Hand-over after my visit to a toy retail chain.

They want a palm-sized quadcopter with propeller guards, for children from eight up to fly indoors. It carries no camera or payload. They sell under several labels, so one aircraft must take on a different look for each label while its flying parts stay the same. Volume is 100,000 a year.

What they ask:
- It fits a 100 x 100 x 35 mm box tray and flies at 35 g or less.
- Ratings for the listing: 3.7 V, 8.5 W in hover, 0.11 h (6.6 minutes) of hover per charge.
- It survives a 1 m drop onto a hard floor.
- It holds its height without the pilot's help, and backs away from hands and walls on all four sides.
- A wall or a flat hand laid against it never touches a turning blade. A jammed propeller stops the motors.
- A child switches it on from above, and changes the battery without tools. The battery can't go on backwards, and a child can't open it.
- Spare batteries charge away from the aircraft within 2 hours, from the 5 V lead with a USB Micro-B plug that the chain packs with its other toys. The plug may be pushed in with 35 N.
- A parent can change a worn propeller with a small screwdriver.
- It obeys the chain's present 2.4 GHz handset.
- It goes to the test house for EN 71-1 and EN 62115.

Price aim: US$10 ex works with one battery, without the handset. They said they would drop the project before they paid much more.

For whoever takes this on: we have our usual toy works, with plastics moulding, blow moulding, a toolroom, printing, welding, sewing and electronics assembly. Our regular suppliers cover pressed and cast metal, springs, rubber, foam, circuit boards, motors, cells, fasteners and cartons.

---

**What 35 g and 6.6 minutes leave**

I plan for a flying mass of 29 g, which weighs 0.284 N. Four 31 mm propellers sweep 30 cm² together, so ideal hover power is 0.284^1.5 / √(2 × 1.2 × 0.0030) = 1.8 W. If a third of the shaft power becomes lift, which has to be tested, the shafts need 5.3 W. That fits the rated 8.5 W from the battery, or 2.3 A at 3.7 V.

Hover for 0.11 h then takes 0.25 Ah. One 0.3 Ah lithium-polymer cell gives this from 85 % of its charge and weighs 7.5 g. A second cell would add only about 40 % to the time, as hover power rises too, and bring the aircraft to 36.5 g, so it's out.

**Small propellers without gears**

The tray would allow larger propellers. With 17.2 mm kept between the left and right ducts, 100 mm of width leaves room for 36.6 mm propellers. At equal lift, torque grows with diameter, so each motor would need 18 % more.

At 31 mm and an estimated 31,000 rpm, each shaft needs 5.3 / 4 / 3,250 = 0.41 mN m. The 6 x 15 mm brushed coreless motor is rated at 0.4. Larger propellers would need 0.48 and so a gear pair on each motor. I keep direct drive, with the propeller's 0.75 mm bore pressed on the 0.8 mm shaft.

Full thrust at 38,000 rpm is (38/31)² = 1.5 times hover and needs 0.62 mN m, against a peak of 0.9. The bushes inside the motor are the only bearings.

Brushless motors would last longer, but each needs a three-phase driver. A brushed one needs one transistor and a diode. The price aim decides for brushed.

**A guard that opens upward**

Each propeller turns in a duct of 33.2 mm bore, with 1.1 mm of air at the tips. A cage of six spokes covers the top. Cage and duct in one piece would be simpler, but the propeller has to go on from above, and the cage's centre opening is only 7 mm. From below, the motor's arm and struts are in the way. So the cage is separate, held by three 1.2 mm screws from below. Taking it off is also how a parent reaches the propeller.

Between bare spokes, or from below past the arm and two struts, a child's fingertip would reach the blades. So a ring 0.8 mm wide joins the spokes, and another joins the arm and struts. No opening is then wider than 7 mm, and a fingertip 8.6 mm across, small for an eight-year-old, stays over 1 mm from the blades. Each ring covers about 8 % of the propeller's disc, which costs some lift.

**One frame, many faces**

Two half shells that share the motors between them would tie every new look to the motor seats. Instead one frame carries all the flying parts, and a canopy on four screws carries the look. A new label needs only a new canopy tool.

The frame is black PP, chosen for its toughness, with most walls 0.85 mm thick and a 0.95 mm floor. The canopy is ABS with a 1 mm skin, because it takes a polished surface. Its power button is a tongue cut free in the spine, which bends 0.35 mm to work a switch on the board.

**Pods that are also the feet**

The motors stand in pods that reach the ground, so there's no separate landing gear. Six crush ribs, 5.76 mm across at their feet, grip each can. One deep arm and two thin struts carry the pod and leave the air path open.

The arm is a channel, open below, for the motor's leads. It is 1.3 mm wide, so the 1.15 mm thick plug passes on edge and motors can arrive with their plugs fitted.

Flight loads are tiny; the drop rules. At its root the arm has a section modulus of about 7.1 mm³. At 30 MPa it carries 30 × 7.1 / 17.4 = 12 N at the pod, about 37 times the weight of the aircraft at 33.5 g. A 1 m fall brings 0.33 J, which the arm can't absorb alone. Struts, duct and bounce have to share it.

**Seeing walls and holding height**

Bump switches would react only after contact. Four infrared lamps look out from nose, tail and wing tips on the seam between frame and canopy. Below each, a receiver under the flight board looks the same way through an arch in the frame. The board lies between lamps and receivers and blocks stray light.

A barometer on the board holds the height. Open-cell foam on a gasket shields it from propeller wash. A 31 mm wire antenna lies under the spine.

**A battery that children can change**

A cell inside the body, on a cable, would need a hatch and careful fingers. A pack under the belly needs neither. It goes up against the floor and slides 3 mm forward on four hooks until a catch locks. The front hooks stand wider apart than the rear ones, so the pack can't go on backwards. Three sprung contacts meet lands on the pack's board.

The catch is a 7 x 1 mm ABS tongue, 12 mm from root to barb. Sliding the pack on forces the barb down by 0.8 mm, which strains the tongue by 1.5 × 1 × 0.8 / 12² = 0.83 %. The release tab bends it more evenly, with 1 × 0.8 / 12² = 0.56 %.

The pack has its own Micro-B socket and charger, so spares charge alone. Two 1.5 mm pins take the plug's push: 35 N over two pins is 10 MPa in shear, or 20 MPa if one touches first. That one pin would also bend, at half the board's thickness, with 35 × 0.4 / 0.33 = 42 MPa, which is about where ABS yields. The lid is welded on. The shell has no vents, as a pin through a 1.1 mm slot would reach the cell. A 0.2 mm polyester sheet, glued on and folded over the cell's top and front end, screens it from the openings in the lid and beside the release tab.

The pack's protection trips at 7.1 A, above the drives' 6 A peak and below the cell's 7.5 A. One stalled motor draws only 3.4 A, which doesn't trip it. So the flight board measures the supply current and stops all motors when it stays 1 A too high for 0.3 s.

**Tools for 100,000 a year**

Frame, canopy, cages, propellers and pack are injection moulded. The frame's tool needs four slides, for the lamp seats. The pod bores lean 3° because the mould halves shut on them at the windows. The cage's halves meet through the middle of its spokes, without slides. Two propeller tools, one for each hand, run red for the front and black for the rear. The blades' middles keep at least 0.75 mm almost to the tips, so that the PP fills them. Foam pieces are die-cut. Motors, cell, the cell's sheet, lamps, receivers, connectors, switch and screws are bought.

**Order of work**

1. Press the motors into the frame, plugs first, then the lamps.
2. Lower the finished flight board onto its pins, drive two screws and plug in.
3. Fit the canopy with four screws from below.
4. Press on the propellers, then screw on the cages.
5. Solder the cell to the pack's board, lay both in the shell, stick the folded sheet over the cell, weld the lid and slide the pack on.

**Check against the brief**

- Size: met, 88.8 x 82.8 x 31.2 mm.
- Mass: not shown yet. The estimate of 33.5 g is 4.5 g over my plan and only 1.5 g under the limit of 35. To be weighed, after the cuts that follow.
- 3.7 V: met. 8.5 W and 0.11 h: missed. They should hold at 29 g, but at 33.5 g hover takes (33.5/29)^1.5 = 1.24 times the power. That makes 10.6 W and 0.09 h, before the lift that the guard's rings take. So the mouldings must shed those 4.5 g and enough more to make up for that lift, which may cost drop strength. With about 19 g in bought parts and boards, that's over 4.5 / 14 = 32 % of the mouldings and more than thinner walls can give, so frame, canopy and pack must lose surface too; whether that's enough is to be weighed and flown. The model that follows doesn't have these weight changes, and they hold up its release.
- 1 m drop: to be tested. A landing on one pod is the worst case. As the arm alone falls short, the share that struts and duct take must first be worked out, and their roots thickened where it's too little.
- Height hold and avoidance: to be tested.
- Flat hand or wall: met. The duct surrounds the tips, and the cage's top stands over 5 mm above the blades. The rings keep a child's fingertip off the blades by the sizes drawn, from above and below. A soft finger pressed in hard has to be tested, and the lift that the rings cost has to be measured.
- Jam stop: to be tested. It depends on firmware.
- Switching on from above: met. The press is estimated at 4.5 N, to be tested.
- Battery: tool-free and one way only, met. It's welded shut, but the weld's strength against a child's prying, also after a drop, is still to be tested. The closed shell and the folded sheet keep pins from the cell. Whether the sheet holds against a pin pushed hard, and how warm the pack gets without vents, has to be tested.
- Charging: about 100 minutes at 0.21 A, to be tested. 35 N push: open, as a single pin may yield. The pins must be thicker or the board needs a stop ahead of it, and then it's to be tested.
- Propeller change: three screws and a pull. To be tested, as the pull mustn't draw the motor out of its ribs.
- Different looks: met, by the canopy alone.
- Handset, EN 71-1 and EN 62115: to be tested.
- Price: not costed, which has to be done before tools are ordered. Brushed motors, direct drive and few tools serve it.

The main open point is motor torque. Hover at 29 g needs 0.41 mN m, just over the rated 0.4, and at 33.5 g it needs 0.41 × 33.5 / 29 = 0.47, which is 18 % over. Full thrust is then only 1.5 × 29 / 33.5 = 1.3 times hover. Before release the aircraft must come down to 29 × 0.4 / 0.41 = 28.3 g, and lower still for the rings, or get motors with a higher rated torque.

design.py (build123d, millimetres) builds the pieces and their assembly, and ends with product, the parts list, where each made piece names the folder of its shop programs. Its other words: bodies: what moves as one, the first standing still; joins: how the copies of a body hold; joints: a tree, each at 0 in the pose drawn; flexible: thin and springy; cables: drawn only; order: each copy with the way it comes from, and how far; show: about six seconds of the product at work; yearly: how many are made in a year; spec: the ratings, loads, sizes and flows of such a product; drives: what moves each axis; balances: it walks, flies, swims or balances. Part 1 of 2:

FILE: design.py
"""A palm-sized ducted toy quadcopter. The nose points to -y, the aircraft's left is +x."""
import functools
import math

from build123d import *


DRAFT = 1
WALL, PLATE = 0.85, 0.95  # frame, PP: upright walls; deck and floor
SKIN = 1.0  # canopy, ABS
ON_FLOOR = (Align.CENTER, Align.CENTER, Align.MIN)

# Rotors. Angles about a rotor are those of the front right one; the other three mirror it.
ROTOR_X, ROTOR_Y = 26.5, 23.5
ROTORS = {  # name: side, end, sense from above, angle of the first blade
    "front right": (-1, -1, 1, -16),
    "front left": (1, -1, -1, 153),
    "rear left": (1, 1, 1, 146),
    "rear right": (-1, 1, -1, 157),
}
ARM_ANGLE = 30
STRUT_ANGLES = (ARM_ANGLE + 120, ARM_ANGLE + 240)
POST_ANGLE, POSTS = ARM_ANGLE + 60, 3

# Ducts
BORE_R, DUCT_R, BAND_R = 16.6, 17.5, 17.9
DUCT_Z, BAND_Z, DUCT_TOP = 18.1, 21, 22
TAB_TOP_W, TAB_FOOT = 4.2, ((-1.8, 13.6), (1.6, 14.4))  # its slanted foot: along the wall, z
POST_R, POST_D, POST_TOP = 18.7, 2.4, 23
LUG_D, LUG_Z, LUG_TOP = 2.7, 18.2, 19.2
STRUT_W, STRUT_H, STRUT_POD_Z, STRUT_DUCT_Z = 0.9, 1.0, 13.4, 14.7
DUCT_GUARD_R, GUARD_W = 11.2, 0.8  # a ring across arm and struts; like the cage's, it leaves no gap over 7 mm for a finger
ARM_W, CHANNEL_W = 3.0, 1.3  # the channel for the leads is open below
CHANNEL_END_R = 19.6  # it runs on into the tub's floor, so that the motor's plug passes on edge between floor and roof
ARM_POD_Z, ARM_TUB_Z, ARM_DUCT_TOP = 10, 12.35, 17

# Motor pods
POD_TOP, POD_R, POD_TAPER, FOOT_HOLE_D = 14.6, 4.65, 1.5, 4
SHUT_OFF = 3  # the lean of faces on which the mould's halves meet: the pods' bores, the notches
WINDOW_W, WINDOW_TOP, WINDOW_CORNER = 2.8, 9, 0.6  # the sill stands back to the pod's bore
RIB_W, RIB_CREST, RIB_SPREAD, RIB_GRIP, RIB_DRAFT = 1.3, 0.55, 36, 0.12, 0.55  # crush ribs
LEAD_NOTCH_Z = 11.8
LEAD_SLOT_W, LEAD_GROOVE_Z = 1.4, 0.7  # the leads leave under the motor, and their plug passes the slot on edge

# Coreless motor 615
MOTOR_D, MOTOR_L, MOTOR_Z, MOTOR_CAP_L = 6, 15, 1.7, 0.9
SHAFT_D, SHAFT_L = 0.8, 5

# Propellers
HUB_D, HUB_Z, HUB_TOP, HUB_DOME, HUB_PIP_D = 6, 18.8, 23.9, 0.25, 0.8
HUB_BOSS_D, HUB_BOSS_Z, HUB_BORE_D = 2.4, 17.6, 0.75
BLADES, BLADE_EDGE = 3, 0.25  # the blades' middles keep the least wall that PP fills
BLADE = [  # radius, leading edge (ahead, z), trailing edge (ahead, z), thickness, camber
    (2.3, 1.6, 22.9, -1.1, 19.45, 0.8, 0.1),
    (4.2, 3.5, 23.1, -1.6, 19.4, 0.8, 0.35),
    (6.4, 4.3, 23.0, -1.9, 19.5, 0.75, 0.45),
    (9, 3.8, 22.7, -2.2, 19.8, 0.75, 0.4),
    (11.5, 2.9, 22.3, -2.1, 20.15, 0.75, 0.3),
    (13.5, 2.1, 21.9, -1.9, 20.4, 0.75, 0.2),
    (14.8, 1.5, 21.6, -1.6, 20.55, 0.6, 0.12),
    (15.5, 0.8, 21.4, -1.0, 20.7, 0.35, 0.05),
]

# Cages
RIM_BORE_R, RIM_Z, RIM_TOP = 16.8, 22.05, 23.1
RING_BORE_R, RING_R, CAGE_TOP = 3.5, 5.05, 29
SPOKES, SPOKE_W, SPOKE_H = 6, 0.8, 1.0
CAGE_GUARD_R, CAGE_GUARD_TOP = 11.8, 28.5  # the ring across the spokes
KNEE, BOW, HEEL = (11.5, 28.9), (15, 26.7), (17.7, 24)  # a spoke's back: radius, z
RIM_NOTCH_W, RIM_NOTCH_H = 2.2, 0.3

# Tray: the deck under wings, nose and tail, and the tub between the ducts
SEAM_Z, DECK_Z, FLOOR_Z = 19, 16.05, 12
WING_X, NOSE_Y, TAIL_Y = 25, -32.8, 33.4
TRAY_DRAFT = 3
TRAY = [(3.4, NOSE_Y), (7.3, -29.6), (9.9, -20.5), (19.5, -8), (WING_X, -4.8), (WING_X, 4.8), (19.5, 8),
        (10.4, 18.5), (7.6, 24), (6.7, 27.5), (5.2, 30.9), (3.1, 31.9), (3.1, TAIL_Y)]
TUB_X, TUB_R = 13, 17.4
TUB = [(5, -28), (7.4, -25.5), (TUB_X, -14.5), (TUB_X, 14.5), (5.6, 25)]
VENT_L, VENT_W, VENT_PITCH = 2.6, 1.0, (1.9, 3.6)
VENTS = [(14.6, 3), (16.5, 2), (18.4, 1)]  # x, slots in the row
VENT_Y = 1.2

# Infrared emitters: T-1 (3 mm) lamps, pushed into their seats from inside
LAMP_D, LAMP_L, FLANGE_D, FLANGE_L, LEG_PITCH, LEG_L, LEG_W = 3, 4.2, 3.8, 1, 2.54, 1.1, 0.5
SEAT_D, SEAT_L, SEAT_BORE_D = 4.4, 3.9, 2.94
SEATS = [(-90, -NOSE_Y), (0, WING_X), (90, TAIL_Y), (180, WING_X)]  # heading, distance of the mouth

# Infrared receivers: one below each emitter, under the board, looking the same way through the tub's wall
RECEIVER_SIZE, RECEIVER_LENS_D, RECEIVER_LENS_L, RECEIVER_BACK = (2.8, 5.3, 2.65), 2.4, 1, 1.1  # side-looking; its tip lies that far behind the wall's outside
EYES = [(-90, -TUB[0][1]), (0, TUB_X), (90, TUB[-1][1]), (180, TUB_X)]  # heading, distance of the wall
EYE_W, EYE_CORNER = 4.2, 1.5

# Canopy
FUSELAGE = [  # y, top z, shoulder x, shoulder z, crease angle, foot x, foot angle, how far the foot lies aft
    (NOSE_Y, 20.5, 1.6, 20.2, 0, 3.3, 68, 0),
    (-31.6, 22.6, 2.7, 21.9, 0, 5.2, 78, 0),
    (-29.2, 25, 3.8, 23.9, 0, 7.5, 80, 0),
    (-25.5, 27.6, 4.4, 26.4, 0, 8.5, 84, 0),
    (-21, 29.7, 5, 28.3, 0, 8.7, 86, 0.5),
    (-17, 30.6, 6.1, 28.8, 4, 10.8, 72, 2.6),
    (-14.5, 31, 7, 28.9, 12, 15.4, 52, 5.8),
    (-10.5, 31.2, 5.9, 30, 27, 15.6, 52, 4.6),
    (-4, 31.2, 5.2, 30.4, 34, 13.2, 55, 3),
    (4, 30.7, 4.7, 30.2, 46, 10.8, 62, 1),
    (13, 29.5, 4.3, 29.1, 48, 9.4, 68, 0),
    (21, 27.7, 4.1, 27.3, 44, 8.4, 76, 0),
    (26.5, 26, 3.9, 25.6, 34, 7, 84, 0),
    (29.8, 24.6, 3.4, 24.1, 18, 5.8, 86, 0),
    (31.9, 22.6, 2.2, 22.2, 0, 3.8, 86, 0),
]
FOOT_Z = SEAM_Z - 0.5
WING_ROOT, WING_TIP_Z, WING_EDGE_R = (9, 24.3), 23.2, 0.5
LEADING_EDGE = [(8.5, -14.6), (16, -8.6), (WING_X, -4.7)]  # arcs through three points
TRAILING_EDGE = [(WING_X, 5), (13.7, 10.7), (8.5, 21)]
WING_END = (5.6, 28.2)
CANOPY_CLEAR_R, CANOPY_DRAFT = 18.2, 4
HOOD_R, SEAT_PLAY = 3.35, 0.2
CHEEK_AT, CHEEK_R = (13.2, -28, 25.7), 7  # the ball that dents each side of the nose
BUTTON_Y, BUTTON_R, BUTTON_SLOT, BUTTON_NECK, BUTTON_ROOT_Y = 13.7, 3.2, 0.6, 1.8, 9.4
SYMBOL_R, SYMBOL_W, SYMBOL_DEPTH = 1.8, 0.5, 0.25
# The tongue makes the switch at 4.5 N and 0.8 % strain, and then stops on it; it gives 0.3 mm/N at its post, so a stack 0.3 too tight does not hold the switch shut
BUTTON_POST_D, BUTTON_GAP, BUTTON_POST_BACK = 1.3, 0.15, 0.3  # the post stands behind the plunger's middle, as its tip swings forward
STOP_D, STOP_GAP = 1.2, 0.2  # a post behind each emitter keeps it in its seat

# Thread-forming screws
SCREW_D, SCREW_L, PILOT_D, CLEAR_D, BOSS_D = 1.4, 4, 1.1, 1.7, 3
CAGE_SCREW_D, CAGE_SCREW_L, CAGE_SCREW_PITCH, CAGE_HEAD = 1.2, 3.5, 0.4, (2, 0.5)  # thin pan heads under the lugs
CAGE_PILOT_D, CAGE_PILOT_L, CAGE_CLEAR_D = 0.95, 3.1, 1.4
WING_SCREW, TAIL_SCREW, PILOT_TOPS = (17.2, -4.4), (3.9, 26.7), (22.6, 23.9)
CANOPY_SCREWS = [(side * x, y) for x, y in (WING_SCREW, TAIL_SCREW) for side in (-1, 1)]

# Flight board and what stands on it
BOARD_Z, BOARD_T, BOARD_CLEAR_R = 16, 0.8, 18.7
BOARD = [(4, -26.7), (6.3, -24.5), (11.7, -14), (11.7, 14), (5, 23.6)]
BOARD_SCREWS = [(0, -10.4), (0, 9)]
BOARD_PINS, PIN_D, PIN_HOLE_D, PIN_POST_D = [(4.7, -23.2), (-4.9, 20.8)], 1.0, 1.2, 2
BOARD_NOTCH_R, BOARD_NOTCH_W = 19.4, 1.8  # the motors' leads come up past the board's edge
MOTOR_SOCKET_AT, MOTOR_SOCKET_SIZE, MOTOR_PLUG_SIZE, MOTOR_PLUG_PITCH = (8.3, 7.6), (4.2, 4.3, 1.4), (3.2, 3.5, 1.15), 1.2  # JST ACH
EMITTER_SOCKETS = [(5.7, -14.6), (8.8, 0), (0, 20.8), (-8.8, 0)]
EMITTER_SOCKET_SIZE, EMITTER_PLUG_SIZE, EMITTER_PLUG_PITCH = (3.8, 2, 1.75), (2.4, 1.3, 2), 0.8  # JST SUR
SOCKET_FLOOR, PLUG_KEY, PLUG_GRIP = 0.25, 0.4, 0.02
ANTENNA_PAD = (5.9, -20.6)
SWITCH_AT, SWITCH_SIZE, SWITCH_H, SWITCH_TRAVEL = (0, 15.7), (4.2, 2.8, 1.4), 1.9, 0.2  # C&K KMR211
BAROMETER_AT, FOAM_SIZE, FOAM_CORNER = (-5.4, 14), (5.4, 4.8, 2), 0.5
GASKET_T, GASKET_WINDOW = 1, (3.2, 2.6)  # it lifts the foam off the sensor's port
CONTACT_Y, CONTACT_PITCH, CONTACT_SIZE, CONTACT_HEEL = 18, 2.5, (8, 8.3, 2.8), 1.3  # the block ends CONTACT_HEEL behind the points of contact
LEAF_W, LEAF_T, LEAF_ARM, CONTACT_PRESS = 1.7, 0.25, 6.3, 1.0  # a folded leaf of 1.1 N/mm; the pack lifts it by 0.8 in flight and 1.15 at most
STATUS_LAMP_AT, STATUS_WINDOW_D = (-5.2, -23), 1.6
MOTOR_LEAD_D, EMITTER_LEAD_D, CELL_LEAD_D = 0.55, 0.4, 1

# Battery pack: it is set on the belly PACK_SLIDE behind its place and pushed forward
PACK_Z, SHELL_WALL, PACK_WALL, PACK_PLAY, PACK_SLIDE = 0.8, 1.1, 1.0, 0.15, 3
LID_TOP = FLOOR_Z - PACK_PLAY
LID_Z = LID_TOP - PACK_WALL
PACK_NOSE, PACK_TAIL = -22.4, 28
PACK = [(7.4, PACK_NOSE), (11.6, -12.6), (11.6, 13), (9.2, PACK_TAIL)]
PACK_EDGE_R = 2.7
PACK_CHIN, PACK_HEEL = ((-13.6, PACK_Z), (PACK_NOSE, 4.6)), ((15.5, PACK_Z), (PACK_TAIL, 5.4))  # the sloping ends: y, z
DIRECTOR_W, DIRECTOR_H = 0.5, 0.3  # the energy director on the shell's rim, which melts into the lid
CELL_SIZE, CELL_Y, TAPE_SIZE = (20, 25, 8), 0, (4, 20, 0.3)  # pouch cell 802025
SCREEN_T, SCREEN_PLAY, SCREEN_LAP = 0.2, 0.05, (0.3, 0.8)  # the sheet that keeps pins from the cell; it laps over the cell's sides and rear end
HOOKS = [(8, -9), (6, 14.8)]  # the pairs differ in width, so the pack goes on one way only; the rear pair stands beside the contacts
HOOK_L, HOOK_LIP, HOOK_CHAMFER = 2.4, 1.1, 0.5
LATCH_Y, LATCH_L, LATCH_W, LATCH_SLOT = -18, 12, 7, 1  # the barb's square face, and the tongue from there to its root
LATCH_BARB, LATCH_BARB_W, LATCH_BARB_L = 0.8, 4, 1.8
LATCH_TAB_Y, LATCH_TAB_Z = -23.2, 6.2  # the release tab in the pack's nose: its face and its lower end
LATCH_TAB_TRAVEL, LATCH_DROP = 1.7, 1.9  # the room behind the tab and under the tongue; a pinch of 3.5 N takes 1.1 and 1.2 of it to free the barb
PACK_BOARD, PACK_BOARD_T, CELL_PAD = [(9.1, 13.5), (7, 26.7)], 0.8, (1.8, 14.9)
PACK_PINS, PACK_PIN_D, PACK_LEDGE = [(-5.7, 23.8), (5.7, 23)], 1.5, (7.9, 17)
USB_SIZE, USB_MOUTH, USB_OVERHANG = (7.5, 5, 2.45), (6.9, 1.85), 0.7  # USB Micro-B receptacle
GRIP_Y, GRIP_D = 10, 6


def tan(degrees):
    return math.tan(math.radians(degrees))


def both_sides(half):
    """A symmetric outline from its +x half."""
    return half + [(-x, y) for x, y in reversed(half)]


def about_rotor(name, radius, angle, z, aside=0):
    """A point at a radius and angle from a rotor's axis, mirrored into that rotor's corner."""
    side, end = ROTORS[name][:2]
    point = Vector(radius, aside, z).rotate(Axis.Z, angle) - Vector(ROTOR_X, ROTOR_Y)
    return Vector(-side * point.X, -end * point.Y, z)


def in_four_corners(shape):
    """A shape drawn about the front right rotor's axis, at all four rotors."""
    front = [shape.moved(Pos(-ROTOR_X, -ROTOR_Y))]
    front.append(front[0].mirror(Plane.YZ))
    return front + [one.mirror(Plane.XZ) for one in front]


def facing(heading, distance, z=0):
    """An upright plane that looks outward along a heading, at a distance from the z axis; its y is up."""
    out = Vector(1, 0, 0).rotate(Axis.Z, heading)
    return Plane(out * distance + Vector(0, 0, z), Vector(0, 0, 1).cross(out), out)


def cone(radius, at, lean, z0, z1):
    """From z0 to z1, with that radius at height at; a positive lean widens it upward."""
    return Solid.make_cone(radius + (z0 - at) * tan(lean), radius + (z1 - at) * tan(lean), z1 - z0, Plane.XY.offset(z0))


def prism(half, at, lean, z0, z1, inset=0, corner=1.0):
    """A symmetric outline with round corners, true at height at, drafted like cone()."""
    with BuildPart() as body:
        with BuildSketch(Plane.XY.offset(z0)):
            Polygon(*both_sides(half), align=None)
            if inset:
                offset(amount=-inset, kind=Kind.INTERSECTION)
        extrude(amount=z1 - z0)
        draft(body.faces().filter_by(Axis.Z, reverse=True), Plane.XY.offset(at), -lean)
        fillet(body.edges().filter_by(lambda edge: abs(edge.tangent_at().Z) > 0.5), corner)
    return body.part


def wedge(length, width, z0, z1, lean, start=0):
    """A bar along +x from start, width wide at z0, whose sides lean out."""
    with BuildPart() as bar:
        with BuildSketch(Plane.YZ.offset(start)):
            Polygon(*both_sides([(width / 2, z0), (width / 2 + (z1 - z0) * tan(lean), z1)]), align=None)
        extrude(amount=length)
    return bar.part


# ---------------------------------------------------------------- frame

def strut_z(radius):
    """The height of the struts' middle, which rises from the pod to the duct."""
    return STRUT_POD_Z + (STRUT_DUCT_Z - STRUT_POD_Z) * (radius - POD_R) / (BORE_R - POD_R)


def arm_top(radius):
    return POD_TOP + (ARM_DUCT_TOP - POD_TOP) * (radius - POD_R) / (BORE_R - POD_R)


def duct_bore(z0=FLOOR_Z - 1, z1=DUCT_TOP + 1):
    return cone(BORE_R, DUCT_Z, DRAFT, z0, z1)


def pod_bore(z0=-1):
    return cone(POD_R - WALL, POD_TOP, SHUT_OFF, z0, POD_TOP + 1)


def lead_channel():
    """The room for the motor's leads under the arm, from the pod into the tub."""
    with BuildPart() as channel:
        for radius in (POD_R, CHANNEL_END_R):
            roof = arm_top(radius) - WALL
            with BuildSketch(Plane.YZ.offset(radius)):
                Polygon(*both_sides([(CHANNEL_W / 2 + (roof - ARM_POD_Z + 1) * tan(DRAFT), ARM_POD_Z - 1), (CHANNEL_W / 2, roof)]), align=None)
        loft(ruled=True)
    return channel.part.rotate(Axis.Z, ARM_ANGLE)


def lead_notch():
    return wedge(2, CHANNEL_W + 0.1, LEAD_NOTCH_Z, POD_TOP + 1, DRAFT, POD_R - 1.5).rotate(Axis.Z, ARM_ANGLE)


def post_notch(z0=LUG_TOP):
    """The gap in the duct's band in which a cage's post stands."""
    return wedge(3, LUG_D + 0.1, z0, DUCT_TOP + 1, SHUT_OFF, DUCT_R - 0.02)


def pod_windows():
    """Three windows, open down to the foot, through which the can shows, and the slot for the leads under the arm."""
    windows = []
    for width, angle in [(LEAD_SLOT_W, ARM_ANGLE), *[(WINDOW_W, POST_ANGLE + k * 360 / POSTS) for k in range(POSTS)]]:
        with BuildPart() as window:
            add(wedge(4, width + 0.3, -1, WINDOW_TOP, -DRAFT, 2))
            fillet(window.edges().filter_by(Axis.X).group_by(Axis.Z)[-1], WINDOW_CORNER)
            add(pod_bore(-2), mode=Mode.SUBTRACT)
        windows.append(window.part.rotate(Axis.Z, angle))
    return windows


def pod_rib(z0, z1):
    """A crush rib: its sloping top leads the can in, and its narrow crest grips it from there down."""
    with BuildPart() as rib:
        for z, lead_in in ((z0, 0), (z1 - 0.8, 0), (z1, 0.4)):
            drafted = (z - z0) * tan(RIB_DRAFT)
            crest, back = MOTOR_D / 2 - RIB_GRIP + drafted + lead_in, POD_R - WALL / 2 - (POD_TOP - z) * tan(POD_TAPER)
            half = [(crest, RIB_CREST / 2 - drafted), (back, RIB_W / 2 - drafted)]
            with BuildSketch(Plane.XY.offset(z)):
                Polygon(*[(x, -y) for x, y in half], *reversed(half), align=None)
        loft(ruled=True)
    return rib.part


def make_pod():
    with BuildPart() as pod:
        with BuildSketch(Plane.XZ) as wall:
            foot_r = POD_R - (POD_TOP - 1) * tan(POD_TAPER)
            Polygon((FOOT_HOLE_D / 2, 0), (foot_r, 0), (POD_R, POD_TOP - 1), (POD_R, POD_TOP), (FOOT_HOLE_D / 2 + POD_TOP * tan(2 * DRAFT), POD_TOP), align=None)
            fillet(wall.vertices().group_by(Axis.Y)[0].sort_by(Axis.X)[-1], 0.6)
        revolve(axis=Axis.Z)
        add(pod_bore(MOTOR_Z), mode=Mode.SUBTRACT)
        add(pod_windows(), mode=Mode.SUBTRACT)
        add(wedge(POD_R, LEAD_SLOT_W, LEAD_GROOVE_Z, MOTOR_Z + 0.1, DRAFT).rotate(Axis.Z, ARM_ANGLE), mode=Mode.SUBTRACT)
        for spread in (-RIB_SPREAD, RIB_SPREAD):
            with PolarLocations(0, POSTS, POST_ANGLE + spread):
                add(pod_rib(MOTOR_Z, POD_TOP - 0.3))
    return pod.part


@functools.cache
def make_rotor_bay():
    """A duct with its lugs and tabs, the struts, the arm and the motor pod."""
    with BuildPart() as hanging:
        with Locations((0, 0, DUCT_Z)):
            Cylinder(BAND_R + 1, DUCT_TOP - DUCT_Z, align=ON_FLOOR)
        for angle in STRUT_ANGLES:
            with BuildSketch(facing(angle, BORE_R - 1)) as tab:
                Polygon((-TAB_TOP_W / 2, DUCT_Z), *TAB_FOOT, (TAB_TOP_W / 2, DUCT_Z), align=None)
                with Locations((0, DUCT_Z)):
                    Rectangle(2 * TAB_TOP_W, 1, align=(Align.CENTER, Align.MIN))
                fillet(tab.vertices().filter_by_position(Axis.Y, 0, DUCT_Z - 1), 0.5)
                fillet(tab.vertices().filter_by_position(Axis.X, -TAB_TOP_W / 2, TAB_TOP_W / 2).group_by(Axis.Y)[-1], 1.2)
            extrude(amount=3)
    with BuildPart() as bay:
        with BuildSketch(Plane.XZ):
            Polygon((0, FLOOR_Z), (DUCT_R - (BAND_Z - FLOOR_Z) * tan(DRAFT), FLOOR_Z), (DUCT_R, BAND_Z - 0.5), (BAND_R, BAND_Z), (BAND_R, DUCT_TOP), (0, DUCT_TOP), align=None)
        revolve(axis=Axis.Z)
        add(duct_bore(), mode=Mode.SUBTRACT)
        add(hanging.part, mode=Mode.INTERSECT)
        with PolarLocations(0, POSTS, POST_ANGLE):
            add(post_notch(), mode=Mode.SUBTRACT)
        with BuildSketch(Plane.XY.offset(LUG_Z)):
            with PolarLocations(POST_R, POSTS, POST_ANGLE):
                Circle(LUG_D / 2)
                Rectangle(POST_R - BORE_R - 0.4, LUG_D - 0.7, align=(Align.MAX, Align.CENTER))
        extrude(amount=LUG_TOP - LUG_Z)
        with Locations((0, 0, LUG_Z)):
            with PolarLocations(POST_R, POSTS, POST_ANGLE):
                Cylinder(CAGE_CLEAR_D / 2, LUG_TOP - LUG_Z, align=ON_FLOOR, mode=Mode.SUBTRACT)
        add(make_pod())
        inner, outer = POD_R - 0.4, BORE_R + 0.4
        for angle in STRUT_ANGLES:
            with BuildSketch(Plane.XZ.rotated((0, 0, angle))):
                Polygon((inner, strut_z(inner) - STRUT_H / 2), (outer, strut_z(outer) - STRUT_H / 2),
                        (outer, strut_z(outer) + STRUT_H / 2), (inner, strut_z(inner) + STRUT_H / 2), align=None)
            extrude(amount=STRUT_W / 2, both=True)
        with BuildSketch(Plane.XY.offset(strut_z(DUCT_GUARD_R) - GUARD_W / 2)):
            Circle(DUCT_GUARD_R + GUARD_W / 2)
            Circle(DUCT_GUARD_R - GUARD_W / 2, mode=Mode.SUBTRACT)
        extrude(amount=GUARD_W)
        for radius, z in ((POD_R - 0.6, ARM_POD_Z), (TUB_R + 0.4, ARM_TUB_Z)):
            waist = strut_z(radius) - 0.2
            with BuildSketch(facing(ARM_ANGLE, radius)):
                Polygon(*both_sides([(ARM_W / 2 - (waist - z) * tan(DRAFT), z), (ARM_W / 2, waist), (ARM_W / 2, arm_top(radius))]), align=None)
        loft(ruled=True)
        add(lead_notch(), mode=Mode.SUBTRACT)
    return bay.part


def tray_outside(z0=DECK_Z, z1=SEAM_Z):
    return prism(TRAY, SEAM_Z, TRAY_DRAFT, z0, z1, corner=0.6)


def tub_room(z0=FLOOR_Z + PLATE):
    with BuildPart() as room:
        add(prism(TUB, DECK_Z, DRAFT, z0, SEAM_Z, WALL))
        add(in_four_corners(cone(TUB_R + WALL, DECK_Z, -DRAFT, FLOOR_Z, DUCT_TOP)), mode=Mode.SUBTRACT)
    return room.part


def seat_plane(heading, mouth):
    """At the mouth of an emitter's seat, with z pointing out of the aircraft and y up."""
    return facing(heading, mouth, SEAM_Z)


def emitter_seat(heading, mouth):
    """A tube on a plinth; the lamp's flange stops on its inner end."""
    foot = DECK_Z + WALL / 2 - SEAM_Z
    with BuildPart() as seat:
        with BuildSketch(seat_plane(heading, mouth).offset(-0.2)):
            Circle(SEAT_D / 2)
            Polygon(*both_sides([(SEAT_D / 2 + 0.07, foot), (SEAT_D / 2, 0)]), align=None)
        extrude(amount=0.2 - SEAT_L)
        draft(seat.faces().sort_by(Axis((0, 0, 0), seat_plane(heading, mouth).z_dir))[0], Plane.XY.offset(DECK_Z + PLATE), DRAFT)
    return seat.part


def eye_window(heading, wall):
    """An arch in the tub's wall, open below, through which a receiver looks out."""
    with BuildPart() as window:
        with BuildSketch(facing(heading, wall + 0.2)) as arch:
            Polygon(*both_sides([(EYE_W / 2 + 0.25, FLOOR_Z - 1), (EYE_W / 2, DECK_Z)]), align=None)
            fillet(arch.vertices().group_by(Axis.Y)[-1], EYE_CORNER)
        extrude(amount=-WALL - 0.4)
    return window.part


def hook_places():
    return [(side, x, y) for side in (-1, 1) for x, y in HOOKS]


@functools.cache
def make_frame():
    with BuildPart() as tub:
        add(prism(TUB, DECK_Z, DRAFT, FLOOR_Z, DECK_Z + WALL / 2))
        add(in_four_corners(cone(TUB_R, DECK_Z, -DRAFT, FLOOR_Z - 1, DUCT_TOP)), mode=Mode.SUBTRACT)
    with BuildPart() as duct_backs:
        add(in_four_corners(cone(BAND_R + 0.04, DUCT_TOP, -DRAFT, DECK_Z + WALL / 2, DUCT_TOP)))
        add(tray_outside(DECK_Z, DUCT_TOP + 1), mode=Mode.INTERSECT)
    with BuildPart() as frame:
        add(tray_outside())
        add(prism(TRAY, SEAM_Z, TRAY_DRAFT, DECK_Z + PLATE, SEAM_Z + 1, WALL + 0.1, 0.4), mode=Mode.SUBTRACT)
        add(duct_backs.part)
        add(in_four_corners(duct_bore()), mode=Mode.SUBTRACT)
        add(tub.part)
        add(in_four_corners(make_rotor_bay()))
        add(tub_room(), mode=Mode.SUBTRACT)
        add(in_four_corners(lead_channel()), mode=Mode.SUBTRACT)
        # Seats of the four emitters
        for heading, mouth in SEATS:
            add(emitter_seat(heading, mouth))
            with BuildSketch(seat_plane(heading, mouth).offset(1)):
                Circle(SEAT_BORE_D / 2)
            extrude(amount=-SEAT_L - 1, mode=Mode.SUBTRACT)
        # Bosses and pins for the flight board
        with BuildSketch(Plane.XY.offset(BOARD_Z)):
            with Locations(BOARD_SCREWS):
                Circle(BOSS_D / 2)
            with Locations(BOARD_PINS):
                Circle(PIN_POST_D / 2)
        extrude(amount=FLOOR_Z + WALL / 2 - BOARD_Z, taper=-DRAFT)
        with Locations([(x, y, BOARD_Z) for x, y in BOARD_PINS]):
            Cone(PIN_D / 2, PIN_D / 2 - 0.1, BOARD_T + 0.4, align=ON_FLOOR)
        with Locations([(x, y, FLOOR_Z) for x, y in BOARD_SCREWS]):
            Cone(PILOT_D / 2 - 0.04, PILOT_D / 2 + 0.02, BOARD_Z - FLOOR_Z, align=ON_FLOOR, mode=Mode.SUBTRACT)
        # The floor: keyholes and catch for the pack, windows for the contacts and the green lamp
        keyholes = [(side * (x + (PACK_WALL + HOOK_LIP) / 2), y + PACK_SLIDE) for side, x, y in hook_places()]
        keyhole_w, keyhole_l = PACK_WALL + HOOK_LIP + 2 * PACK_PLAY, HOOK_L + 2 * PACK_PLAY
        with BuildSketch(Plane.XY.offset(FLOOR_Z)):
            with Locations([(side * (x + PACK_WALL / 2), y + PACK_SLIDE / 2) for side, x, y in hook_places()]):
                Rectangle(PACK_WALL + 2 * PACK_PLAY, keyhole_l + PACK_SLIDE)
            with Locations(keyholes):
                Rectangle(keyhole_w, keyhole_l)
            with Locations((0, CONTACT_Y + CONTACT_HEEL + 0.3)):
                RectangleRounded(CONTACT_SIZE[0], LEAF_ARM, 0.5, align=(Align.CENTER, Align.MAX))
            with Locations(STATUS_LAMP_AT):
                Circle(STATUS_WINDOW_D / 2)
            with Locations((0, LATCH_Y + 2 * PACK_PLAY)):
                Rectangle(LATCH_BARB_W + 0.6, LATCH_BARB_L + 0.6, align=(Align.CENTER, Align.MAX))
        extrude(amount=PLATE, mode=Mode.SUBTRACT)
        with BuildSketch(Plane.XY.offset(FLOOR_Z)):
            with Locations(keyholes):
                Rectangle(keyhole_w + 2 * HOOK_CHAMFER, keyhole_l + 2 * HOOK_CHAMFER)
        extrude(amount=HOOK_CHAMFER, taper=45, mode=Mode.SUBTRACT)
        add([eye_window(*eye) for eye in EYES], mode=Mode.SUBTRACT)
        # The deck: vents and the holes of the canopy's screws
        with BuildSketch(Plane.XY.offset(DECK_Z)):
            with Locations(CANOPY_SCREWS):
                Circle(CLEAR_D / 2)
            for x, count in VENTS:
                with Locations((-x, VENT_Y), (x, VENT_Y)):
                    with GridLocations(0, VENT_PITCH[1], 1, count):
                        SlotOverall(VENT_L, VENT_W, rotation=90)
        extrude(amount=PLATE, mode=Mode.SUBTRACT)
    return frame.part


# ---------------------------------------------------------------- cage

def make_cage():
    with BuildPart() as cage:
        with BuildSketch(Plane.XY.offset(RIM_Z)):
            Circle(BAND_R)
            Circle(RIM_BORE_R, mode=Mode.SUBTRACT)
        extrude(amount=RIM_TOP - RIM_Z)
        fillet(cage.edges().group_by(Axis.Z)[-1].sort_by(SortBy.RADIUS)[-1], 0.25)
        with Locations((0, 0, RIM_TOP)):
            with PolarLocations(RIM_BORE_R, SPOKES):
                Box(4, RIM_NOTCH_W, 2 * RIM_NOTCH_H, mode=Mode.SUBTRACT)
        with BuildSketch(Plane.XY.offset(CAGE_TOP)) as ring:
            Circle(RING_R)
            with PolarLocations(RING_R, SPOKES):
                Rectangle(2, SPOKE_W)
            fillet([v for v in ring.vertices() if math.hypot(v.X, v.Y) < RING_R + 0.1 and abs(v.Y) > 0.01], 0.6)
            Circle(RING_BORE_R, mode=Mode.SUBTRACT)
        extrude(amount=-SPOKE_H)
        for k in range(SPOKES):
            with BuildSketch(Plane.XZ.rotated((0, 0, k * 360 / SPOKES))):
                with BuildLine():
                    Polyline(KNEE, (RING_R + 1, CAGE_TOP), (RING_R + 1, CAGE_TOP - SPOKE_H), (KNEE[0] - 0.3, KNEE[1] - SPOKE_H))
                    ThreePointArc((KNEE[0] - 0.3, KNEE[1] - SPOKE_H), (BOW[0] - 0.6, BOW[1] - 0.75), (RIM_BORE_R - 0.1, HEEL[1] - 0.7))
                    Polyline((RIM_BORE_R - 0.1, HEEL[1] - 0.7), (RIM_BORE_R - 0.1, RIM_Z + 0.2), (BAND_R - 0.1, RIM_Z + 0.2), HEEL)
                    ThreePointArc(HEEL, BOW, KNEE)
                make_face()
            extrude(amount=SPOKE_W / 2, both=True)
        with BuildSketch(Plane.XY.offset(CAGE_GUARD_TOP - GUARD_W)):
            Circle(CAGE_GUARD_R + GUARD_W / 2)
            Circle(CAGE_GUARD_R - GUARD_W / 2, mode=Mode.SUBTRACT)
        extrude(amount=GUARD_W)
        with BuildSketch(Plane.XY.offset(RIM_Z)):
            with PolarLocations(POST_R, POSTS, POST_ANGLE):
                Circle(POST_D / 2)
                Rectangle(POST_R - RIM_BORE_R - 0.4, POST_D, align=(Align.MAX, Align.CENTER))
        extrude(amount=POST_TOP - RIM_Z)
        with Locations((0, 0, LUG_TOP)):
            with PolarLocations(POST_R, POSTS, POST_ANGLE):
                Cylinder(POST_D / 2, RIM_Z - LUG_TOP, align=ON_FLOOR)
                Cylinder(CAGE_PILOT_D / 2, CAGE_PILOT_L, align=ON_FLOOR, mode=Mode.SUBTRACT)
                Cone(CAGE_CLEAR_D / 2, CAGE_PILOT_D / 2, 0.3, align=ON_FLOOR, mode=Mode.SUBTRACT)
    return cage.part


# ---------------------------------------------------------------- propellers

def blade_line(row, share, side=0):
    """A point of a blade's section, share of the way from its leading edge: on the back (1), the face (-1) or between."""
    radius, lead_y, lead_z, trail_y, trail_z, thick, camber = row
    steep = math.hypot(lead_y - trail_y, lead_z - trail_z) / (lead_y - trail_y)
    belly = 4 * share * (1 - share)
    height = steep * (camber * belly + side * (BLADE_EDGE + (thick - BLADE_EDGE) * belly ** 0.3) / 2)
    return Vector(radius, lead_y + (trail_y - lead_y) * share, lead_z + (trail_z - lead_z) * share + height)


def blade_curve(row, side=0):
    shares = [0, 0.1, 0.28, 0.5, 0.72, 0.9, 1]
    return Edge.make_spline([blade_line(row, share, side) for share in shares], parameters=shares)


def blade_section(row):
    back, face = blade_curve(row, 1), blade_curve(row, -1)
    return Wire([back, Edge.make_line(back @ 1, face @ 1), face, Edge.make_line(face @ 0, back @ 0)])


@functools.cache
def make_propeller_ccw():
    hub_r, boss_r, roof, dome = HUB_D / 2, HUB_BOSS_D / 2, HUB_TOP - 1, HUB_TOP + HUB_DOME
    with BuildPart() as propeller:
        with BuildSketch(Plane.XZ):
            with BuildLine():
                bore_top = MOTOR_Z + MOTOR_L + SHAFT_L
                Polyline((hub_r - 0.5, HUB_TOP - 0.25), (hub_r - 0.4, HUB_TOP), (hub_r - 0.15, HUB_TOP), (hub_r - 0.05, HUB_TOP - 0.2), (hub_r, HUB_Z),
                         (hub_r - 0.75, HUB_Z), (hub_r - 0.82, roof), (boss_r + 0.02, roof), (boss_r - 0.06, HUB_BOSS_Z),
                         (HUB_BORE_D / 2 + 0.2, HUB_BOSS_Z), (HUB_BORE_D / 2, HUB_BOSS_Z + 0.3), (HUB_BORE_D / 2, bore_top), (0, bore_top),
                         (0, dome), (HUB_PIP_D / 2, dome), (HUB_PIP_D / 2 + 0.1, dome - 0.3), (0.8, dome - 0.3), (0.9, dome - 0.05))
                RadiusArc((0.9, dome - 0.05), (hub_r - 0.5, HUB_TOP - 0.25), 6)
            make_face()
        revolve(axis=Axis.Z)
        blade = Solid.make_loft([blade_section(row) for row in BLADE])
        with PolarLocations(0, BLADES):
            add(blade)
    return propeller.part


def make_propeller_cw():
    with BuildPart() as propeller:
        add(make_propeller_ccw().mirror(Plane.XZ))
    return propeller.part


# ---------------------------------------------------------------- canopy

def even(rows, count=44):
    """Rows at even steps, on curves that pass through the given ones and never overshoot them."""
    steps = [math.hypot(b[0] - a[0], b[1] - a[1]) for a, b in zip(rows, rows[1:])]
    rates = [[(v - u) / h for u, v in zip(a, b)] for a, b, h in zip(rows, rows[1:], steps)]
    slopes = [rates[0], *([2 * p * q / (p + q) if p * q > 0 else 0 for p, q in zip(a, b)] for a, b in zip(rates, rates[1:])), rates[-1]]
    out = []
    for i in range(count):
        s, k = i * sum(steps) / (count - 1), 0
        while k < len(steps) - 1 and s > steps[k]:
            s, k = s - steps[k], k + 1
        t, h = s / steps[k], steps[k]
        out.append([(1 + 2 * t) * (1 - t) ** 2 * a + t * (1 - t) ** 2 * h * p + t * t * (3 - 2 * t) * b + t * t * (t - 1) * h * q
                    for a, b, p, q in zip(rows[k], rows[k + 1], slopes[k], slopes[k + 1])])
    return out


def fuselage_poles(row):
    """Half a section as Bezier poles: the crown's middle and end, which is the shoulder, then the flank down to its foot."""
    y, top, x, z, crease, foot, foot_angle, aft = row
    leaves = math.atan2(2 * (top - z), x) + math.radians(crease)
    handle = math.hypot(foot - x, z - FOOT_Z) * 0.36
    lands = math.radians(foot_angle)
    return [Vector(0, y, top), Vector(x, y, z), Vector(x + handle * math.cos(leaves), y + aft / 3, z - handle * math.sin(leaves)),
            Vector(foot - handle * math.cos(lands), y + 2 * aft / 3, FOOT_Z + handle * math.sin(lands)), Vector(foot, y + aft, FOOT_Z)]


@functools.cache
def fuselage(wall=0.0):
    """The spine and nose as one smooth body; with a wall, the room inside it."""
    rows = [fuselage_poles(row) for row in even(FUSELAGE)]
    if wall:
        rooms = []
        for k, poles in enumerate(rows):
            before, after = rows[max(k - 1, 0)], rows[min(k + 1, len(rows) - 1)]
            across = [Vector(1, 0, 0), ((poles[1] - poles[0]).normalized() + (poles[2] - poles[1]).normalized()), poles[3] - poles[1], poles[4] - poles[2], poles[4] - poles[3]]
            room = []
            for pole, a, b, way, more in zip(poles, before, after, across, (1, 1.08, 1.05, 1.05, 1)):
                inward = Vector(way.Z, 0, -way.X).normalized()
                room.append(pole + inward * wall * more / abs(way.cross(b - a).normalized().dot(inward)))
            rooms.append(room)
        rows = [room for room in rooms if rows[0][0].Y + wall < room[0].Y < rows[-1][0].Y - wall / 2]
    sections = []
    for top, *flank in rows:
        other = [Vector(-p.X, p.Y, p.Z) for p in flank]
        crown = Edge.make_bezier(other[0], top * 2 - Vector(0, top.Y, flank[0].Z), flank[0])
        sections.append(Wire([crown, Edge.make_bezier(*flank), Edge.make_line(flank[-1], other[-1]), Edge.make_bezier(*other[::-1])]))
    return Solid.make_loft(sections)


def duct_clearance(wall=0.0):
    return in_four_corners(cone(CANOPY_CLEAR_R + wall, SEAM_Z, CANOPY_DRAFT, SEAM_Z - 3, CAGE_TOP + 3))


def wings(wall=0.0):
    """Both wings, with tops that droop toward the tips; with a wall, the room inside them."""
    root_x, root_z = WING_ROOT
    with BuildPart() as roof:
        with BuildSketch(Plane.XZ):
            droop = (root_z - WING_TIP_Z) / (WING_X - root_x)
            Polygon(*both_sides([(WING_X + 1, SEAM_Z - 3), (WING_X + 1, WING_TIP_Z - droop - wall), (2, root_z + droop * (root_x - 2) - wall)]), align=None)
        extrude(amount=TAIL_Y, both=True)
    with BuildPart() as slab:
        with BuildSketch(Plane.XY.offset(SEAM_Z - 0.8)) as plan:
            with BuildLine():
                ThreePointArc(*LEADING_EDGE)
                Line(LEADING_EDGE[-1], TRAILING_EDGE[0])
                ThreePointArc(*TRAILING_EDGE)
                Line(TRAILING_EDGE[-1], WING_END)
                mirror(about=Plane.YZ)
                for x, y in (LEADING_EDGE[0], WING_END):
                    Line((-x, y), (x, y))
            make_face()
            if wall:
                offset(amount=-wall, kind=Kind.INTERSECTION)
            fillet([v for v in plan.vertices() if abs(v.X) > 7 and v.Y > -10], 1.5 - wall * 0.7)
        extrude(amount=root_z - SEAM_Z + 2)
        draft(slab.faces().filter_by(lambda f: abs(f.normal_at().Z) < 0.5), Plane.XY.offset(SEAM_Z), CANOPY_DRAFT)
        add(roof.part, mode=Mode.INTERSECT)
        if not wall:
            tops = slab.faces().filter_by(lambda f: 0.9 < f.normal_at().Z < 0.9999)
            fillet([edge for edge in tops.edges() if abs(edge.center().X) > 6.5], WING_EDGE_R)
    return slab.part


@functools.cache
def canopy_body(wall=0.0):
    with BuildPart() as body:
        add(fuselage(wall))
        add(duct_clearance(wall), mode=Mode.SUBTRACT)
        with Locations([(side * CHEEK_AT[0], *CHEEK_AT[1:]) for side in (-1, 1)]):
            Sphere(CHEEK_R + wall, rotation=(0, 0, 90), mode=Mode.SUBTRACT)
        add(wings(wall))
    return body.part


def seat_notch(heading, mouth, length=SEAT_L + 0.2, start=1):
    """The arch in the canopy over an emitter's seat."""
    with BuildPart() as notch:
        with BuildSketch(seat_plane(heading, mouth).offset(start)):
            Circle(SEAT_D / 2 + SEAT_PLAY)
        extrude(amount=-length - start)
    return notch.part


def button_slot():
    """The horseshoe slot that frees the power button's tongue."""
    with BuildSketch() as slot:
        for grow, mode in ((BUTTON_SLOT, Mode.ADD), (0, Mode.SUBTRACT)):
            with Locations((0, BUTTON_Y)):
                Circle(BUTTON_R + grow, mode=mode)
                Rectangle(2 * (BUTTON_NECK + grow), BUTTON_Y - BUTTON_ROOT_Y, align=(Align.CENTER, Align.MAX), mode=mode)
        with Locations((0, BUTTON_ROOT_Y)):
            with GridLocations(2 * BUTTON_NECK + BUTTON_SLOT, 0, 2, 1):
                Circle(BUTTON_SLOT / 2)
    return slot.sketch


@functools.cache
def make_canopy():
    with BuildPart() as symbol:
        with BuildSketch(Plane.XY.offset(DUCT_TOP + 4)):
            with Locations((0, BUTTON_Y)):
                Circle(SYMBOL_R + SYMBOL_W)
                Circle(SYMBOL_R, mode=Mode.SUBTRACT)
                Rectangle(2, BUTTON_R, align=(Align.CENTER, Align.MAX), mode=Mode.SUBTRACT)
                Rectangle(SYMBOL_W, BUTTON_R - 0.3, align=(Align.CENTER, Align.MAX))
        extrude(amount=6)
        add(fuselage().moved(Pos(0, 0, -SYMBOL_DEPTH)), mode=Mode.SUBTRACT)
    with BuildPart() as posts:
        with Locations([(x, y, DECK_Z + PLATE) for x, y in CANOPY_SCREWS]):
            Cone(BOSS_D / 2, BOSS_D / 2 + 0.12, 10, align=ON_FLOOR)
        with Locations((SWITCH_AT[0], SWITCH_AT[1] + BUTTON_POST_BACK, BOARD_Z + BOARD_T + SWITCH_H + BUTTON_GAP)):
            Cone(BUTTON_POST_D / 2, BUTTON_POST_D / 2 + 0.12, 12, align=ON_FLOOR)
        with Locations([seat_plane(*seat).from_local_coords((0, -0.3, -SEAT_L - FLANGE_L - STOP_D / 2 - STOP_GAP)) for seat in SEATS]):
            Cone(STOP_D / 2, STOP_D / 2 + 0.1, 10, align=ON_FLOOR)
        add(canopy_body(SKIN / 2).fuse(Solid.make_box(2 * WING_X, 2 * TAIL_Y, 3, Plane((-WING_X, -TAIL_Y, SEAM_Z - 2.5)))), mode=Mode.INTERSECT)
    with BuildPart() as canopy:
        add(canopy_body())
        with BuildSketch(seat_plane(*SEATS[2])):
            Circle(HOOD_R)
        extrude(amount=-SEAT_L)
        split(bisect_by=Plane.XY.offset(SEAM_Z))
        add(canopy_body(SKIN), mode=Mode.SUBTRACT)
        add([seat_notch(*seat) for seat in SEATS], mode=Mode.SUBTRACT)
        with BuildSketch(Plane.XY.offset(DUCT_TOP + 4)):
            add(button_slot())
        extrude(amount=6, mode=Mode.SUBTRACT)
        add(symbol.part, mode=Mode.SUBTRACT)
        # Screw bosses, the button's post and the emitters' stops
        add(posts.part)
        for (x, y), top in zip((WING_SCREW, TAIL_SCREW), PILOT_TOPS):
            with Locations((-x, y, DECK_Z), (x, y, DECK_Z)):
                Cylinder(PILOT_D / 2, top - DECK_Z, align=ON_FLOOR, mode=Mode.SUBTRACT)
    return canopy.part



def pack_body(wall=0.0, top=LID_Z):
    """The boat-shaped outside of the pack; with a wall, the room inside it."""
    (y0, z0), (y1, z1) = PACK_CHIN
    (y2, z2), (y3, z3) = PACK_HEEL
    with BuildPart() as keel:
        with BuildSketch(Plane.YZ) as side:
            Polygon((2 * y1 - y0, 2 * z1 - z0), (y0, z0), (y2, z2), (2 * y3 - y2, 2 * z3 - z2), (2 * y3 - y2, 2 * FLOOR_Z), (2 * y1 - y0, 2 * FLOOR_Z), align=None)
            if wall:
                offset(amount=-wall, kind=Kind.INTERSECTION)
            fillet(side.vertices().group_by(Axis.Y)[0], 6 - wall)
        extrude(amount=TUB_X, both=True)
    with BuildPart() as body:
        add(prism(PACK, LID_Z, DRAFT, 0, top, wall, 3 - wall))
        add(keel.part, mode=Mode.INTERSECT)
        under = body.faces().filter_by(lambda f: f.normal_at().Z < -0.5)
        sides = body.faces().filter_by(lambda f: abs(f.normal_at().Z) < 0.1)
        fillet([e for e in under.edges() if e in sides.edges()], PACK_EDGE_R - wall)
    return body.part


def pack_ports():
    """The notches in the shell's rim: the catch's tongue passes the front one, the charging socket stands in the rear one."""
    with BuildPart() as ports:
        for y, width, depth in ((PACK_NOSE, LATCH_W + LATCH_SLOT, LATCH_DROP), (PACK_TAIL, USB_SIZE[0] + 0.4, PACK_BOARD_T + USB_SIZE[2] + 0.2)):
            with BuildSketch(Plane.XY.offset(LID_Z - depth)):
                with Locations((0, y)):
                    Rectangle(width, 3)
            extrude(amount=depth + PACK_WALL, taper=-SHUT_OFF)
    return ports.solids()


def tab_niche(wall=0.0):
    """The recess in the pack's nose, open below, into which the release tab swings and whose back stops it; with a wall, the shell round it."""
    with BuildPart() as niche:
        with BuildSketch(Plane.XY.offset(LID_Z - LATCH_DROP)):
            with Locations((0, LATCH_TAB_Y + PACK_WALL + LATCH_TAB_TRAVEL + wall)):
                Rectangle(LATCH_W + LATCH_SLOT + 2 * wall, 5, align=(Align.CENTER, Align.MAX))
        extrude(amount=LATCH_DROP - LID_Z, taper=-DRAFT)
    return niche.part


def energy_director():
    """A ridge of 70 degrees along the middle of the shell's rim."""
    with BuildPart() as ridge:
        add(prism(PACK, LID_Z, -35, LID_Z, LID_Z + DIRECTOR_H, (SHELL_WALL - DIRECTOR_W) / 2, 2.7))
        add(prism(PACK, LID_Z, 35, LID_Z, LID_Z + DIRECTOR_H, (SHELL_WALL + DIRECTOR_W) / 2, 2.2), mode=Mode.SUBTRACT)
    return ridge.part


@functools.cache
def make_pack_shell():
    floor, board_z = PACK_Z + SHELL_WALL, LID_Z - PACK_BOARD_T
    with BuildPart() as inside:
        add(tab_niche(SHELL_WALL))
        # Two ribs keep the cell in place
        with BuildSketch(Plane.XY.offset(floor + 3)):
            with Locations((0, CELL_Y)):
                with GridLocations(0, CELL_SIZE[1] + SHELL_WALL + 0.8, 1, 2):
                    Rectangle(0.4 * CELL_SIZE[0], SHELL_WALL)
        extrude(amount=-4, taper=-DRAFT / 2)
        # Two ledges and two posts with pins carry the board; webs to the tail wall take the push of the charging plug
        with BuildSketch(Plane.XY.offset(board_z)):
            for x, y in PACK_PINS:
                with Locations((x, y)):
                    Circle(PIN_POST_D / 2)
                    Rectangle(SHELL_WALL, PACK_TAIL - y, align=(Align.CENTER, Align.MIN))
            with Locations([(side * (PACK_LEDGE[0] + 2), PACK_LEDGE[1]) for side in (-1, 1)]):
                Rectangle(4, SHELL_WALL)
        extrude(amount=PACK_Z - board_z, taper=-DRAFT)
        with Locations([(x, y, board_z) for x, y in PACK_PINS]):
            Cone(PACK_PIN_D / 2, PACK_PIN_D / 2 - 0.1, PACK_BOARD_T - 0.1, align=ON_FLOOR)
        add(pack_body(SHELL_WALL / 2, LID_TOP), mode=Mode.INTERSECT)
    with BuildPart() as shell:
        add(pack_body())
        add(pack_body(SHELL_WALL, LID_TOP), mode=Mode.SUBTRACT)
        add(energy_director())
        add(inside.part)
        add([tab_niche(), *pack_ports()], mode=Mode.SUBTRACT)
        with BuildSketch(Plane.XY.offset(PACK_Z)):
            with Locations((0, GRIP_Y)):
                with GridLocations(0, GRIP_D / 4, 1, 4):
                    Rectangle(GRIP_D, 0.9)
                Circle(GRIP_D / 2 + 0.1, mode=Mode.INTERSECT)
        extrude(amount=-0.3)
    return shell.part


def hook_windows(z0, z1):
    """The openings in the lid under the hooks' lips."""
    with BuildPart() as windows:
        with Locations([(side * (x + PACK_WALL + HOOK_LIP / 2 + 0.1), y, z0) for side, x, y in hook_places()]):
            Box(HOOK_LIP + 0.2, HOOK_L + 0.4, z1 - z0, align=ON_FLOOR)
    return windows.part


def make_hook():
    """A stem on x = 0 with its lip toward +x. The chamfers on top find the keyhole, the one under the lip leads it onto the floor."""
    lip_z = FLOOR_Z + PLATE + PACK_PLAY
    with BuildPart() as hook:
        with BuildSketch(Plane.XZ):
            lip, top = PACK_WALL + HOOK_LIP, lip_z + PACK_WALL + 0.1
            Polygon((0, LID_TOP), (PACK_WALL, LID_TOP), (PACK_WALL, lip_z), (lip, lip_z), (lip, top), (0, top), align=None)
        extrude(amount=HOOK_L / 2, both=True)
        chamfer(hook.edges().group_by(Axis.Z)[-1], HOOK_CHAMFER)
        chamfer(hook.edges().filter_by(Axis.X).filter_by_position(Axis.Z, lip_z - 0.1, lip_z + 0.1).sort_by(Axis.Y)[0], 0.3)
    return hook.part

@functools.cache
def make_pack_lid():
    with BuildPart() as spigot:
        add(prism(PACK, LID_Z, 3, LID_Z - 0.8, LID_Z, SHELL_WALL + 0.1, 2))
        add(prism(PACK, LID_Z, -3, LID_Z - 1, LID_Z + 1, SHELL_WALL + PACK_WALL + 0.1, 1.1), mode=Mode.SUBTRACT)
        # It stays clear of the cell, the ledges and the board's end
        with Locations((0, CELL_Y - CELL_SIZE[1] / 2 - 1.5, LID_Z)):
            Box(2 * TUB_X, CELL_SIZE[1] / 2 + PACK_LEDGE[1] + 2.5, 4, align=(Align.CENTER, Align.MIN, Align.CENTER), mode=Mode.SUBTRACT)
        with Locations((0, PACK_TAIL, LID_Z)):
            Box(2 * TUB_X, 6, 4, mode=Mode.SUBTRACT)
    with BuildPart() as lid:
        add(prism(PACK, LID_Z, -DRAFT, LID_Z, LID_TOP, 0, 3))
        add(spigot.part)
        add(hook_windows(LID_Z, LID_TOP), mode=Mode.SUBTRACT)
        hooks = [make_hook().moved(Pos(x, y)) for x, y in HOOKS]
        add(hooks + [hook.mirror(Plane.YZ) for hook in hooks])
        with BuildSketch(Plane.XY.offset(LID_Z - 1)):
            with Locations((0, LATCH_Y + LATCH_L)):
                Rectangle(LATCH_W + 2 * LATCH_SLOT, 2 * LATCH_L, align=(Align.CENTER, Align.MAX))
                with GridLocations(LATCH_W + LATCH_SLOT, 0, 2, 1):
                    Circle(LATCH_SLOT / 2)
            with Locations((0, CONTACT_Y - PACK_SLIDE / 2)):
                RectangleRounded(CONTACT_SIZE[0], PACK_SLIDE + 3.4, 0.5)
        extrude(amount=PACK_WALL + 1, mode=Mode.SUBTRACT)
        # The catch: a tongue whose square barb locks the pack. Pinched toward the pack's tail, the tab bends the tongue down and frees it
        with BuildSketch(Plane.YZ) as tongue:
            root, inner = LATCH_Y + LATCH_L, LATCH_TAB_Y + PACK_WALL
            Polygon((root, LID_Z), (root, LID_TOP), (LATCH_TAB_Y + 0.1, LID_TOP), (LATCH_TAB_Y, LID_Z), (LATCH_TAB_Y + 0.1, LATCH_TAB_Z),
                    (inner, LATCH_TAB_Z), (inner + 0.1, LID_Z), align=None)
            fillet(tongue.vertices().sort_by_distance((inner, LID_Z))[0], 0.5)
        extrude(amount=LATCH_W / 2, both=True)
        with BuildSketch(Plane.YZ):
            tip = FLOOR_Z + LATCH_BARB
            Polygon((LATCH_Y - LATCH_BARB_L, LID_TOP), (LATCH_Y, LID_TOP), (LATCH_Y, tip), (LATCH_Y - LATCH_BARB_L / 2, tip), align=None)
        extrude(amount=LATCH_BARB_W / 2, both=True)
    return lid.part


def make_cell():
    with BuildPart() as cell:
        Box(*CELL_SIZE, align=ON_FLOOR)
        fillet(cell.edges().filter_by(Axis.Y), 1.5)
        chamfer(cell.faces().filter_by(Axis.Y).edges(), 0.5)
    return cell.part


def make_cell_tape():
    with BuildPart() as tape:
        with BuildSketch():
            RectangleRounded(*TAPE_SIZE[:2], FOAM_CORNER)
        extrude(amount=TAPE_SIZE[2])
    return tape.part


def make_cell_screen():
    """A sheet folded down over the cell's front end; its origin lies on the cell's top."""
    (width, length, height), (side, rear) = CELL_SIZE, SCREEN_LAP
    front = length / 2 + SCREEN_PLAY
    with BuildPart() as screen:
        with BuildSketch():
            Polygon(*both_sides([(width / 2, -front - SCREEN_T), (width / 2 + side, 1 - front), (width / 2 + side, length / 2 + rear)]), align=None)
        extrude(amount=SCREEN_T)
        with BuildSketch(Plane.XZ.offset(front)) as flap:
            Rectangle(width, height, align=(Align.CENTER, Align.MAX))
            fillet(flap.vertices().group_by(Axis.Y)[0], 1.5)
        extrude(amount=SCREEN_T)
    return screen.part


def make_pack_board():
    """Its origin lies under the middle contact."""
    with BuildPart() as board:
        with BuildSketch() as outline:
            Polygon(*both_sides([(x, y - CONTACT_Y) for x, y in PACK_BOARD]), align=None)
            fillet(outline.vertices(), 1)
            with Locations([(x, y - CONTACT_Y) for x, y in PACK_PINS]):
                Circle(PACK_PIN_D / 2 + 0.1, mode=Mode.SUBTRACT)
        extrude(amount=PACK_BOARD_T)
    return board.part


def make_charging_socket():
    """USB Micro-B, hanging under the board; its mouth lies on y = 0."""
    width, depth, height = USB_SIZE
    with BuildPart() as socket:
        for (w, h), length, mode in (((width, height), depth, Mode.ADD), (USB_MOUTH, 3.5, Mode.SUBTRACT)):
            with BuildSketch(Plane.XZ) as mouth:
                with Locations((0, -height / 2)):
                    Rectangle(w, h)
                chamfer(mouth.vertices().group_by(Axis.Y)[-1], 0.4 * h)
                fillet(mouth.vertices().group_by(Axis.Y)[0], 0.2 * h)
            extrude(amount=length, mode=mode)
        with Locations((0, -0.6, 0.9 - height)):
            Box(5, 3, 0.6, align=(Align.CENTER, Align.MAX, Align.CENTER))
    return socket.part


# ---------------------------------------------------------------- flight board and bought parts

def board_outline():
    with BuildSketch() as outline:
        Polygon(*both_sides(BOARD), align=None)
        with GridLocations(2 * ROTOR_X, 2 * ROTOR_Y, 2, 2):
            Circle(BOARD_CLEAR_R, mode=Mode.SUBTRACT)
        for name in ROTORS:
            ends = [about_rotor(name, radius, ARM_ANGLE, 0) for radius in (BORE_R, BOARD_NOTCH_R)]
            SlotCenterPoint((ends[0] + ends[1]) / 2, ends[1], BOARD_NOTCH_W, mode=Mode.SUBTRACT)
    return outline.sketch


def make_flight_board():
    with BuildPart() as board:
        with BuildSketch():
            add(board_outline())
            with Locations(BOARD_SCREWS):
                Circle(CLEAR_D / 2, mode=Mode.SUBTRACT)
            with Locations(BOARD_PINS):
                Circle(PIN_HOLE_D / 2, mode=Mode.SUBTRACT)
        extrude(amount=BOARD_T)
    return board.part


def make_barometer_gasket():
    with BuildPart() as gasket:
        with BuildSketch():
            RectangleRounded(*FOAM_SIZE[:2], FOAM_CORNER)
            RectangleRounded(*GASKET_WINDOW, FOAM_CORNER, mode=Mode.SUBTRACT)
        extrude(amount=GASKET_T)
    return gasket.part


def make_barometer_foam():
    with BuildPart() as foam:
        with BuildSketch():
            RectangleRounded(*FOAM_SIZE[:2], FOAM_CORNER)
        extrude(amount=FOAM_SIZE[2])
    return foam.part


def make_motor():
    with BuildPart() as can:
        with Locations((0, 0, MOTOR_CAP_L)):
            Cylinder(MOTOR_D / 2, MOTOR_L - MOTOR_CAP_L, align=ON_FLOOR)
        fillet(can.edges().filter_by(GeomType.CIRCLE).sort_by(Axis.Z)[-1], 0.4)
        with Locations((0, 0, MOTOR_L)):
            Cylinder(1.1, 0.3, align=ON_FLOOR)
        Cylinder(SHAFT_D / 2 + 0.02, 2 * MOTOR_L, align=ON_FLOOR, mode=Mode.SUBTRACT)
    return can.part


def make_brush_cap():
    with BuildPart() as cap:
        Cylinder(MOTOR_D / 2 - 0.06, MOTOR_CAP_L, align=ON_FLOOR)
        chamfer(cap.edges().filter_by(GeomType.CIRCLE).sort_by(Axis.Z)[0], 0.2)
    return cap.part


def make_motor_shaft():
    with BuildPart() as shaft:
        with Locations((0, 0, MOTOR_CAP_L)):
            Cylinder(SHAFT_D / 2, MOTOR_L + SHAFT_L - MOTOR_CAP_L, align=ON_FLOOR)
        chamfer(shaft.edges().filter_by(GeomType.CIRCLE).sort_by(Axis.Z)[-1], 0.1)
    return shaft.part


def make_emitter():
    """The front of the flange lies on z = 0; the legs are cropped for the leads."""
    with BuildPart() as lamp:
        Cylinder(LAMP_D / 2, LAMP_L, align=ON_FLOOR)
        fillet(lamp.edges().filter_by(GeomType.CIRCLE).sort_by(Axis.Z)[-1], LAMP_D / 2 - 0.05)
        with Locations((0, 0, -FLANGE_L)):
            Cylinder(FLANGE_D / 2, FLANGE_L, align=ON_FLOOR)
        with Locations((0, 0, -FLANGE_L - LEG_L)):
            with GridLocations(LEG_PITCH, 0, 2, 1):
                Box(LEG_W, LEG_W, LEG_L, align=ON_FLOOR)
    return lamp.part


def make_receiver():
    """It hangs under the board and looks along +x; the tip of its lens lies on x = 0."""
    with BuildPart() as receiver:
        with Locations((-RECEIVER_LENS_L, 0, 0)):
            Box(*RECEIVER_SIZE, align=(Align.MAX, Align.CENTER, Align.MAX))
        with Locations((-RECEIVER_LENS_D / 2, 0, -RECEIVER_SIZE[2] / 2)):
            Sphere(RECEIVER_LENS_D / 2, rotation=(0, 90, 0))
    return receiver.part


def plug_outline(size, grip=0.0):
    """A plug seen from above; a rib on one side keys it."""
    with BuildSketch() as outline:
        Rectangle(size[0] + grip, size[1] + grip)
        with Locations((size[0] / 2, size[1] / 4)):
            Rectangle(PLUG_KEY, PLUG_KEY)
    return outline.sketch


def make_plug(size):
    with BuildPart() as plug:
        with BuildSketch(Plane.XY.offset(SOCKET_FLOOR)):
            add(plug_outline(size, PLUG_GRIP))
        extrude(amount=size[2])
    return plug.part
